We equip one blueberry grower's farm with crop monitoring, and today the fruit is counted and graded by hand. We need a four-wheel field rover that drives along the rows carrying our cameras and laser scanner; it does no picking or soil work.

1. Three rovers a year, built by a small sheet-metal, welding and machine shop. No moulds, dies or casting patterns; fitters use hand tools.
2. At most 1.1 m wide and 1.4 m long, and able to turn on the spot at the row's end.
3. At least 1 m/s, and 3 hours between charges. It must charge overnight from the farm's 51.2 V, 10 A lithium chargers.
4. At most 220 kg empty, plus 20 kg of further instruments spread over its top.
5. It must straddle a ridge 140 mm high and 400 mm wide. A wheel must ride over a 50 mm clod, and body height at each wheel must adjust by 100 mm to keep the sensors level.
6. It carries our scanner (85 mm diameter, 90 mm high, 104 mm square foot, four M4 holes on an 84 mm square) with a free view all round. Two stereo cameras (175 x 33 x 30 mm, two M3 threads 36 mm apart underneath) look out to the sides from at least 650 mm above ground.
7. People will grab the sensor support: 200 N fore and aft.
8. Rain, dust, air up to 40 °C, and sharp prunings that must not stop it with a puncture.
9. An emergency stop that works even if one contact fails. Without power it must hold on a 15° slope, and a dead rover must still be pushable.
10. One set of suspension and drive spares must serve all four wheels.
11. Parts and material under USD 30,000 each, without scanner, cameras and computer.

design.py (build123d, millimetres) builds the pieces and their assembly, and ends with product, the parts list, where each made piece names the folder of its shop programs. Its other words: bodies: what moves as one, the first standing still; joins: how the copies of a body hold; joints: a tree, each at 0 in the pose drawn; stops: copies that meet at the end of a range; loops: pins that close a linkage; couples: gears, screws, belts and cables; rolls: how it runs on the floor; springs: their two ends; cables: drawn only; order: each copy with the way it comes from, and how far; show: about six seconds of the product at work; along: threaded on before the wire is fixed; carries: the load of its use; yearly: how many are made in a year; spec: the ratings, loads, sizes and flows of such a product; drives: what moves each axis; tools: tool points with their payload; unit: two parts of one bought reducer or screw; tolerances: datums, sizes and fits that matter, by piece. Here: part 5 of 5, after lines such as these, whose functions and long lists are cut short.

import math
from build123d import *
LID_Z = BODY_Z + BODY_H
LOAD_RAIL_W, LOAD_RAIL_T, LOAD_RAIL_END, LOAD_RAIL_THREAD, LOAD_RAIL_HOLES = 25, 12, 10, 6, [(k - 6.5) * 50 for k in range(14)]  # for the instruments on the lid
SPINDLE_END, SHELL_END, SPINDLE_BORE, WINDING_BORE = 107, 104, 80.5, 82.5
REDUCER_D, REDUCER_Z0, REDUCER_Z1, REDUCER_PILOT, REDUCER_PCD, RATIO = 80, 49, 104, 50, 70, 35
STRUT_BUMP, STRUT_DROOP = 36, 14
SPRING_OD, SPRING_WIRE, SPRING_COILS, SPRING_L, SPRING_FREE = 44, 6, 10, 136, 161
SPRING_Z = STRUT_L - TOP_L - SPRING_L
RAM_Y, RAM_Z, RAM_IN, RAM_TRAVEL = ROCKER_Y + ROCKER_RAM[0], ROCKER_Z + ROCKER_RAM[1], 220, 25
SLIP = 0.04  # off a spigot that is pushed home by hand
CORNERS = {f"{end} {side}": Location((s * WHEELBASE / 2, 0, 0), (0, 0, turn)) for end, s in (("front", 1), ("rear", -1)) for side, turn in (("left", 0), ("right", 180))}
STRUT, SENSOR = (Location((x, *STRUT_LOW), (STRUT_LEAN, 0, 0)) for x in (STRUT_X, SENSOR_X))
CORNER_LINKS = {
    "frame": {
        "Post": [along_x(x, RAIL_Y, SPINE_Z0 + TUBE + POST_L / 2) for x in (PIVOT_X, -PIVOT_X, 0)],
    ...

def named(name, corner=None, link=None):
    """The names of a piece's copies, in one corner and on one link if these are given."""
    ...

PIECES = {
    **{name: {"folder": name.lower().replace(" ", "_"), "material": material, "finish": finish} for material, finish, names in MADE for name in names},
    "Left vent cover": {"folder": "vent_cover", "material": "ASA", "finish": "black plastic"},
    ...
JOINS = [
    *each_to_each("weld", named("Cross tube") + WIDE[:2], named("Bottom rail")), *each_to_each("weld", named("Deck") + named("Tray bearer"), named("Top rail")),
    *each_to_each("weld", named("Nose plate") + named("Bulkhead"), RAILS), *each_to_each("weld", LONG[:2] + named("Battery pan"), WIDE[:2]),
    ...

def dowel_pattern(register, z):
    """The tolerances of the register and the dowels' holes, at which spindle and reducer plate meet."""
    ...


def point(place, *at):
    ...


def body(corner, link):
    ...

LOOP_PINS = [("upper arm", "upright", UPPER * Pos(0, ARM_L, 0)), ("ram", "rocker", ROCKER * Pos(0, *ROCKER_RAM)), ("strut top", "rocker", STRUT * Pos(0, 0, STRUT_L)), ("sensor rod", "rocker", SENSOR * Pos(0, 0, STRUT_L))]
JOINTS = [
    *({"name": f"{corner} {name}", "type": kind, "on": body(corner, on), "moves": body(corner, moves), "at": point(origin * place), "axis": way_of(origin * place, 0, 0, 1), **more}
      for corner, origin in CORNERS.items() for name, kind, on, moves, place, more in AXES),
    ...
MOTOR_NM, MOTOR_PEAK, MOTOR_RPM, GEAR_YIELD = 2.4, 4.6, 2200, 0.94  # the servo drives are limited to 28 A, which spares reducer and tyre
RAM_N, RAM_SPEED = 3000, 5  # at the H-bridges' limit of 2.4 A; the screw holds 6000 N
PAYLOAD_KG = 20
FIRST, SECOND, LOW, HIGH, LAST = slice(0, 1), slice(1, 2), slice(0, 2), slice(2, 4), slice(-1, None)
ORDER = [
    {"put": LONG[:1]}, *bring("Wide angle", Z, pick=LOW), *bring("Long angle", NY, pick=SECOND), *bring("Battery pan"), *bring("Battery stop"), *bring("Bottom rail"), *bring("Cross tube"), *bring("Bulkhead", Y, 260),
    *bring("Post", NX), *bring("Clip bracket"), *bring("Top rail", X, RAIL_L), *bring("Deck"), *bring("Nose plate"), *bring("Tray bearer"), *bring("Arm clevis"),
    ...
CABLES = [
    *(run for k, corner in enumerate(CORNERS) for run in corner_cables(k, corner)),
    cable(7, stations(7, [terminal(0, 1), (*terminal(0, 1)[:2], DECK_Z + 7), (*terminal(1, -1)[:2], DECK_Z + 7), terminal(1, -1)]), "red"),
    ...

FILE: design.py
product = {
    "name": "Crop-monitoring field rover",
    "yearly": 3,
    "pieces": PIECES,
    "bodies": {
        "frame": named("Bottom rail"), "isolator knob": named("Isolator knob"), "right stop head": named("Stop head")[FIRST], "left stop head": named("Stop head")[SECOND],
        **{body(corner, link): [copy for name in pieces for copy in named(name, corner, link)] for corner in CORNERS for link, pieces in CORNER_LINKS.items() if link != "frame"}},
    "joins": JOINS,
    "joints": JOINTS,
    "loops": [{"between": [body(corner, a), body(corner, b)], "at": point(origin * place), "axis": [1, 0, 0]} for corner, origin in CORNERS.items() for a, b, place in LOOP_PINS],
    "stops": [{"joint": f"{corner} strut", "at": at, "between": named(name, corner) + named("Damper body", corner)} for corner in CORNERS for at, name in ((-STRUT_BUMP, "Bump stop"), (STRUT_DROOP, "Damper rod"))],
    "couples": [{"follows": f"{corner} motor", "drive": f"{corner} drive", "ratio": RATIO, "between": named("Reducer input", corner) + named("Reducer output", corner), "unit": True} for corner in CORNERS],
    "springs": [{"copy": named("Spring", corner)[0], "from": [body(corner, "damper"), point(origin * STRUT, 0, 0, SPRING_Z)], "to": [body(corner, "strut top"), point(origin * STRUT, 0, 0, SPRING_Z + SPRING_L)]} for corner, origin in CORNERS.items()],
    "rolls": {"along": [1, 0, 0], "wheels": [[f"{corner} drive", *named("Tyre", corner)] for corner in CORNERS]},
    "drives": [
        *({"joint": f"{corner} drive", "by": named("Stator", corner) + named("Rotor", corner), "rated": round(MOTOR_NM * RATIO * GEAR_YIELD), "peak": round(MOTOR_PEAK * RATIO * GEAR_YIELD), "speed": 6 * MOTOR_RPM / RATIO, "brake": True} for corner in CORNERS),
        *({"joint": f"{corner} height", "by": named("Actuator housing", corner) + named("Actuator rod", corner), "rated": RAM_N, "peak": RAM_N, "speed": RAM_SPEED, "brake": True} for corner in CORNERS)],
    "tools": [{"on": "Instrument rail-2", "at": [0, 0, LID_Z + LOAD_RAIL_T], "payload_kg": PAYLOAD_KG}],
    "carries": [{"on": named("Instrument rail"), "newtons": 10 * PAYLOAD_KG}],
    "tolerances": {"Spindle": dowel_pattern(SPINDLE_BORE, SPINDLE_END - 2), "Reducer plate": dowel_pattern(SPINDLE_BORE - SLIP, SPINDLE_END + 2)},
    "cables": CABLES,
    "order": ORDER,
    "show": [
        {"move": {"roll": 220 * (k + 1), **{f"{corner} height": -RAM_TRAVEL * (corner == lifted) for corner in CORNERS}, **{f"{corner} strut": 0 for corner in CORNERS}}, "seconds": 1.2, "steady": True}
        for k, lifted in enumerate(("front right", "rear right", "front left", "rear left", None))],
    "spec": {
        "grams": 181000, "volts": 51.2,
        "loads": [{"on": "Head plate-1", "newtons": 200, "way": [1, 0, 0]}]},  # a hand on the mast
}
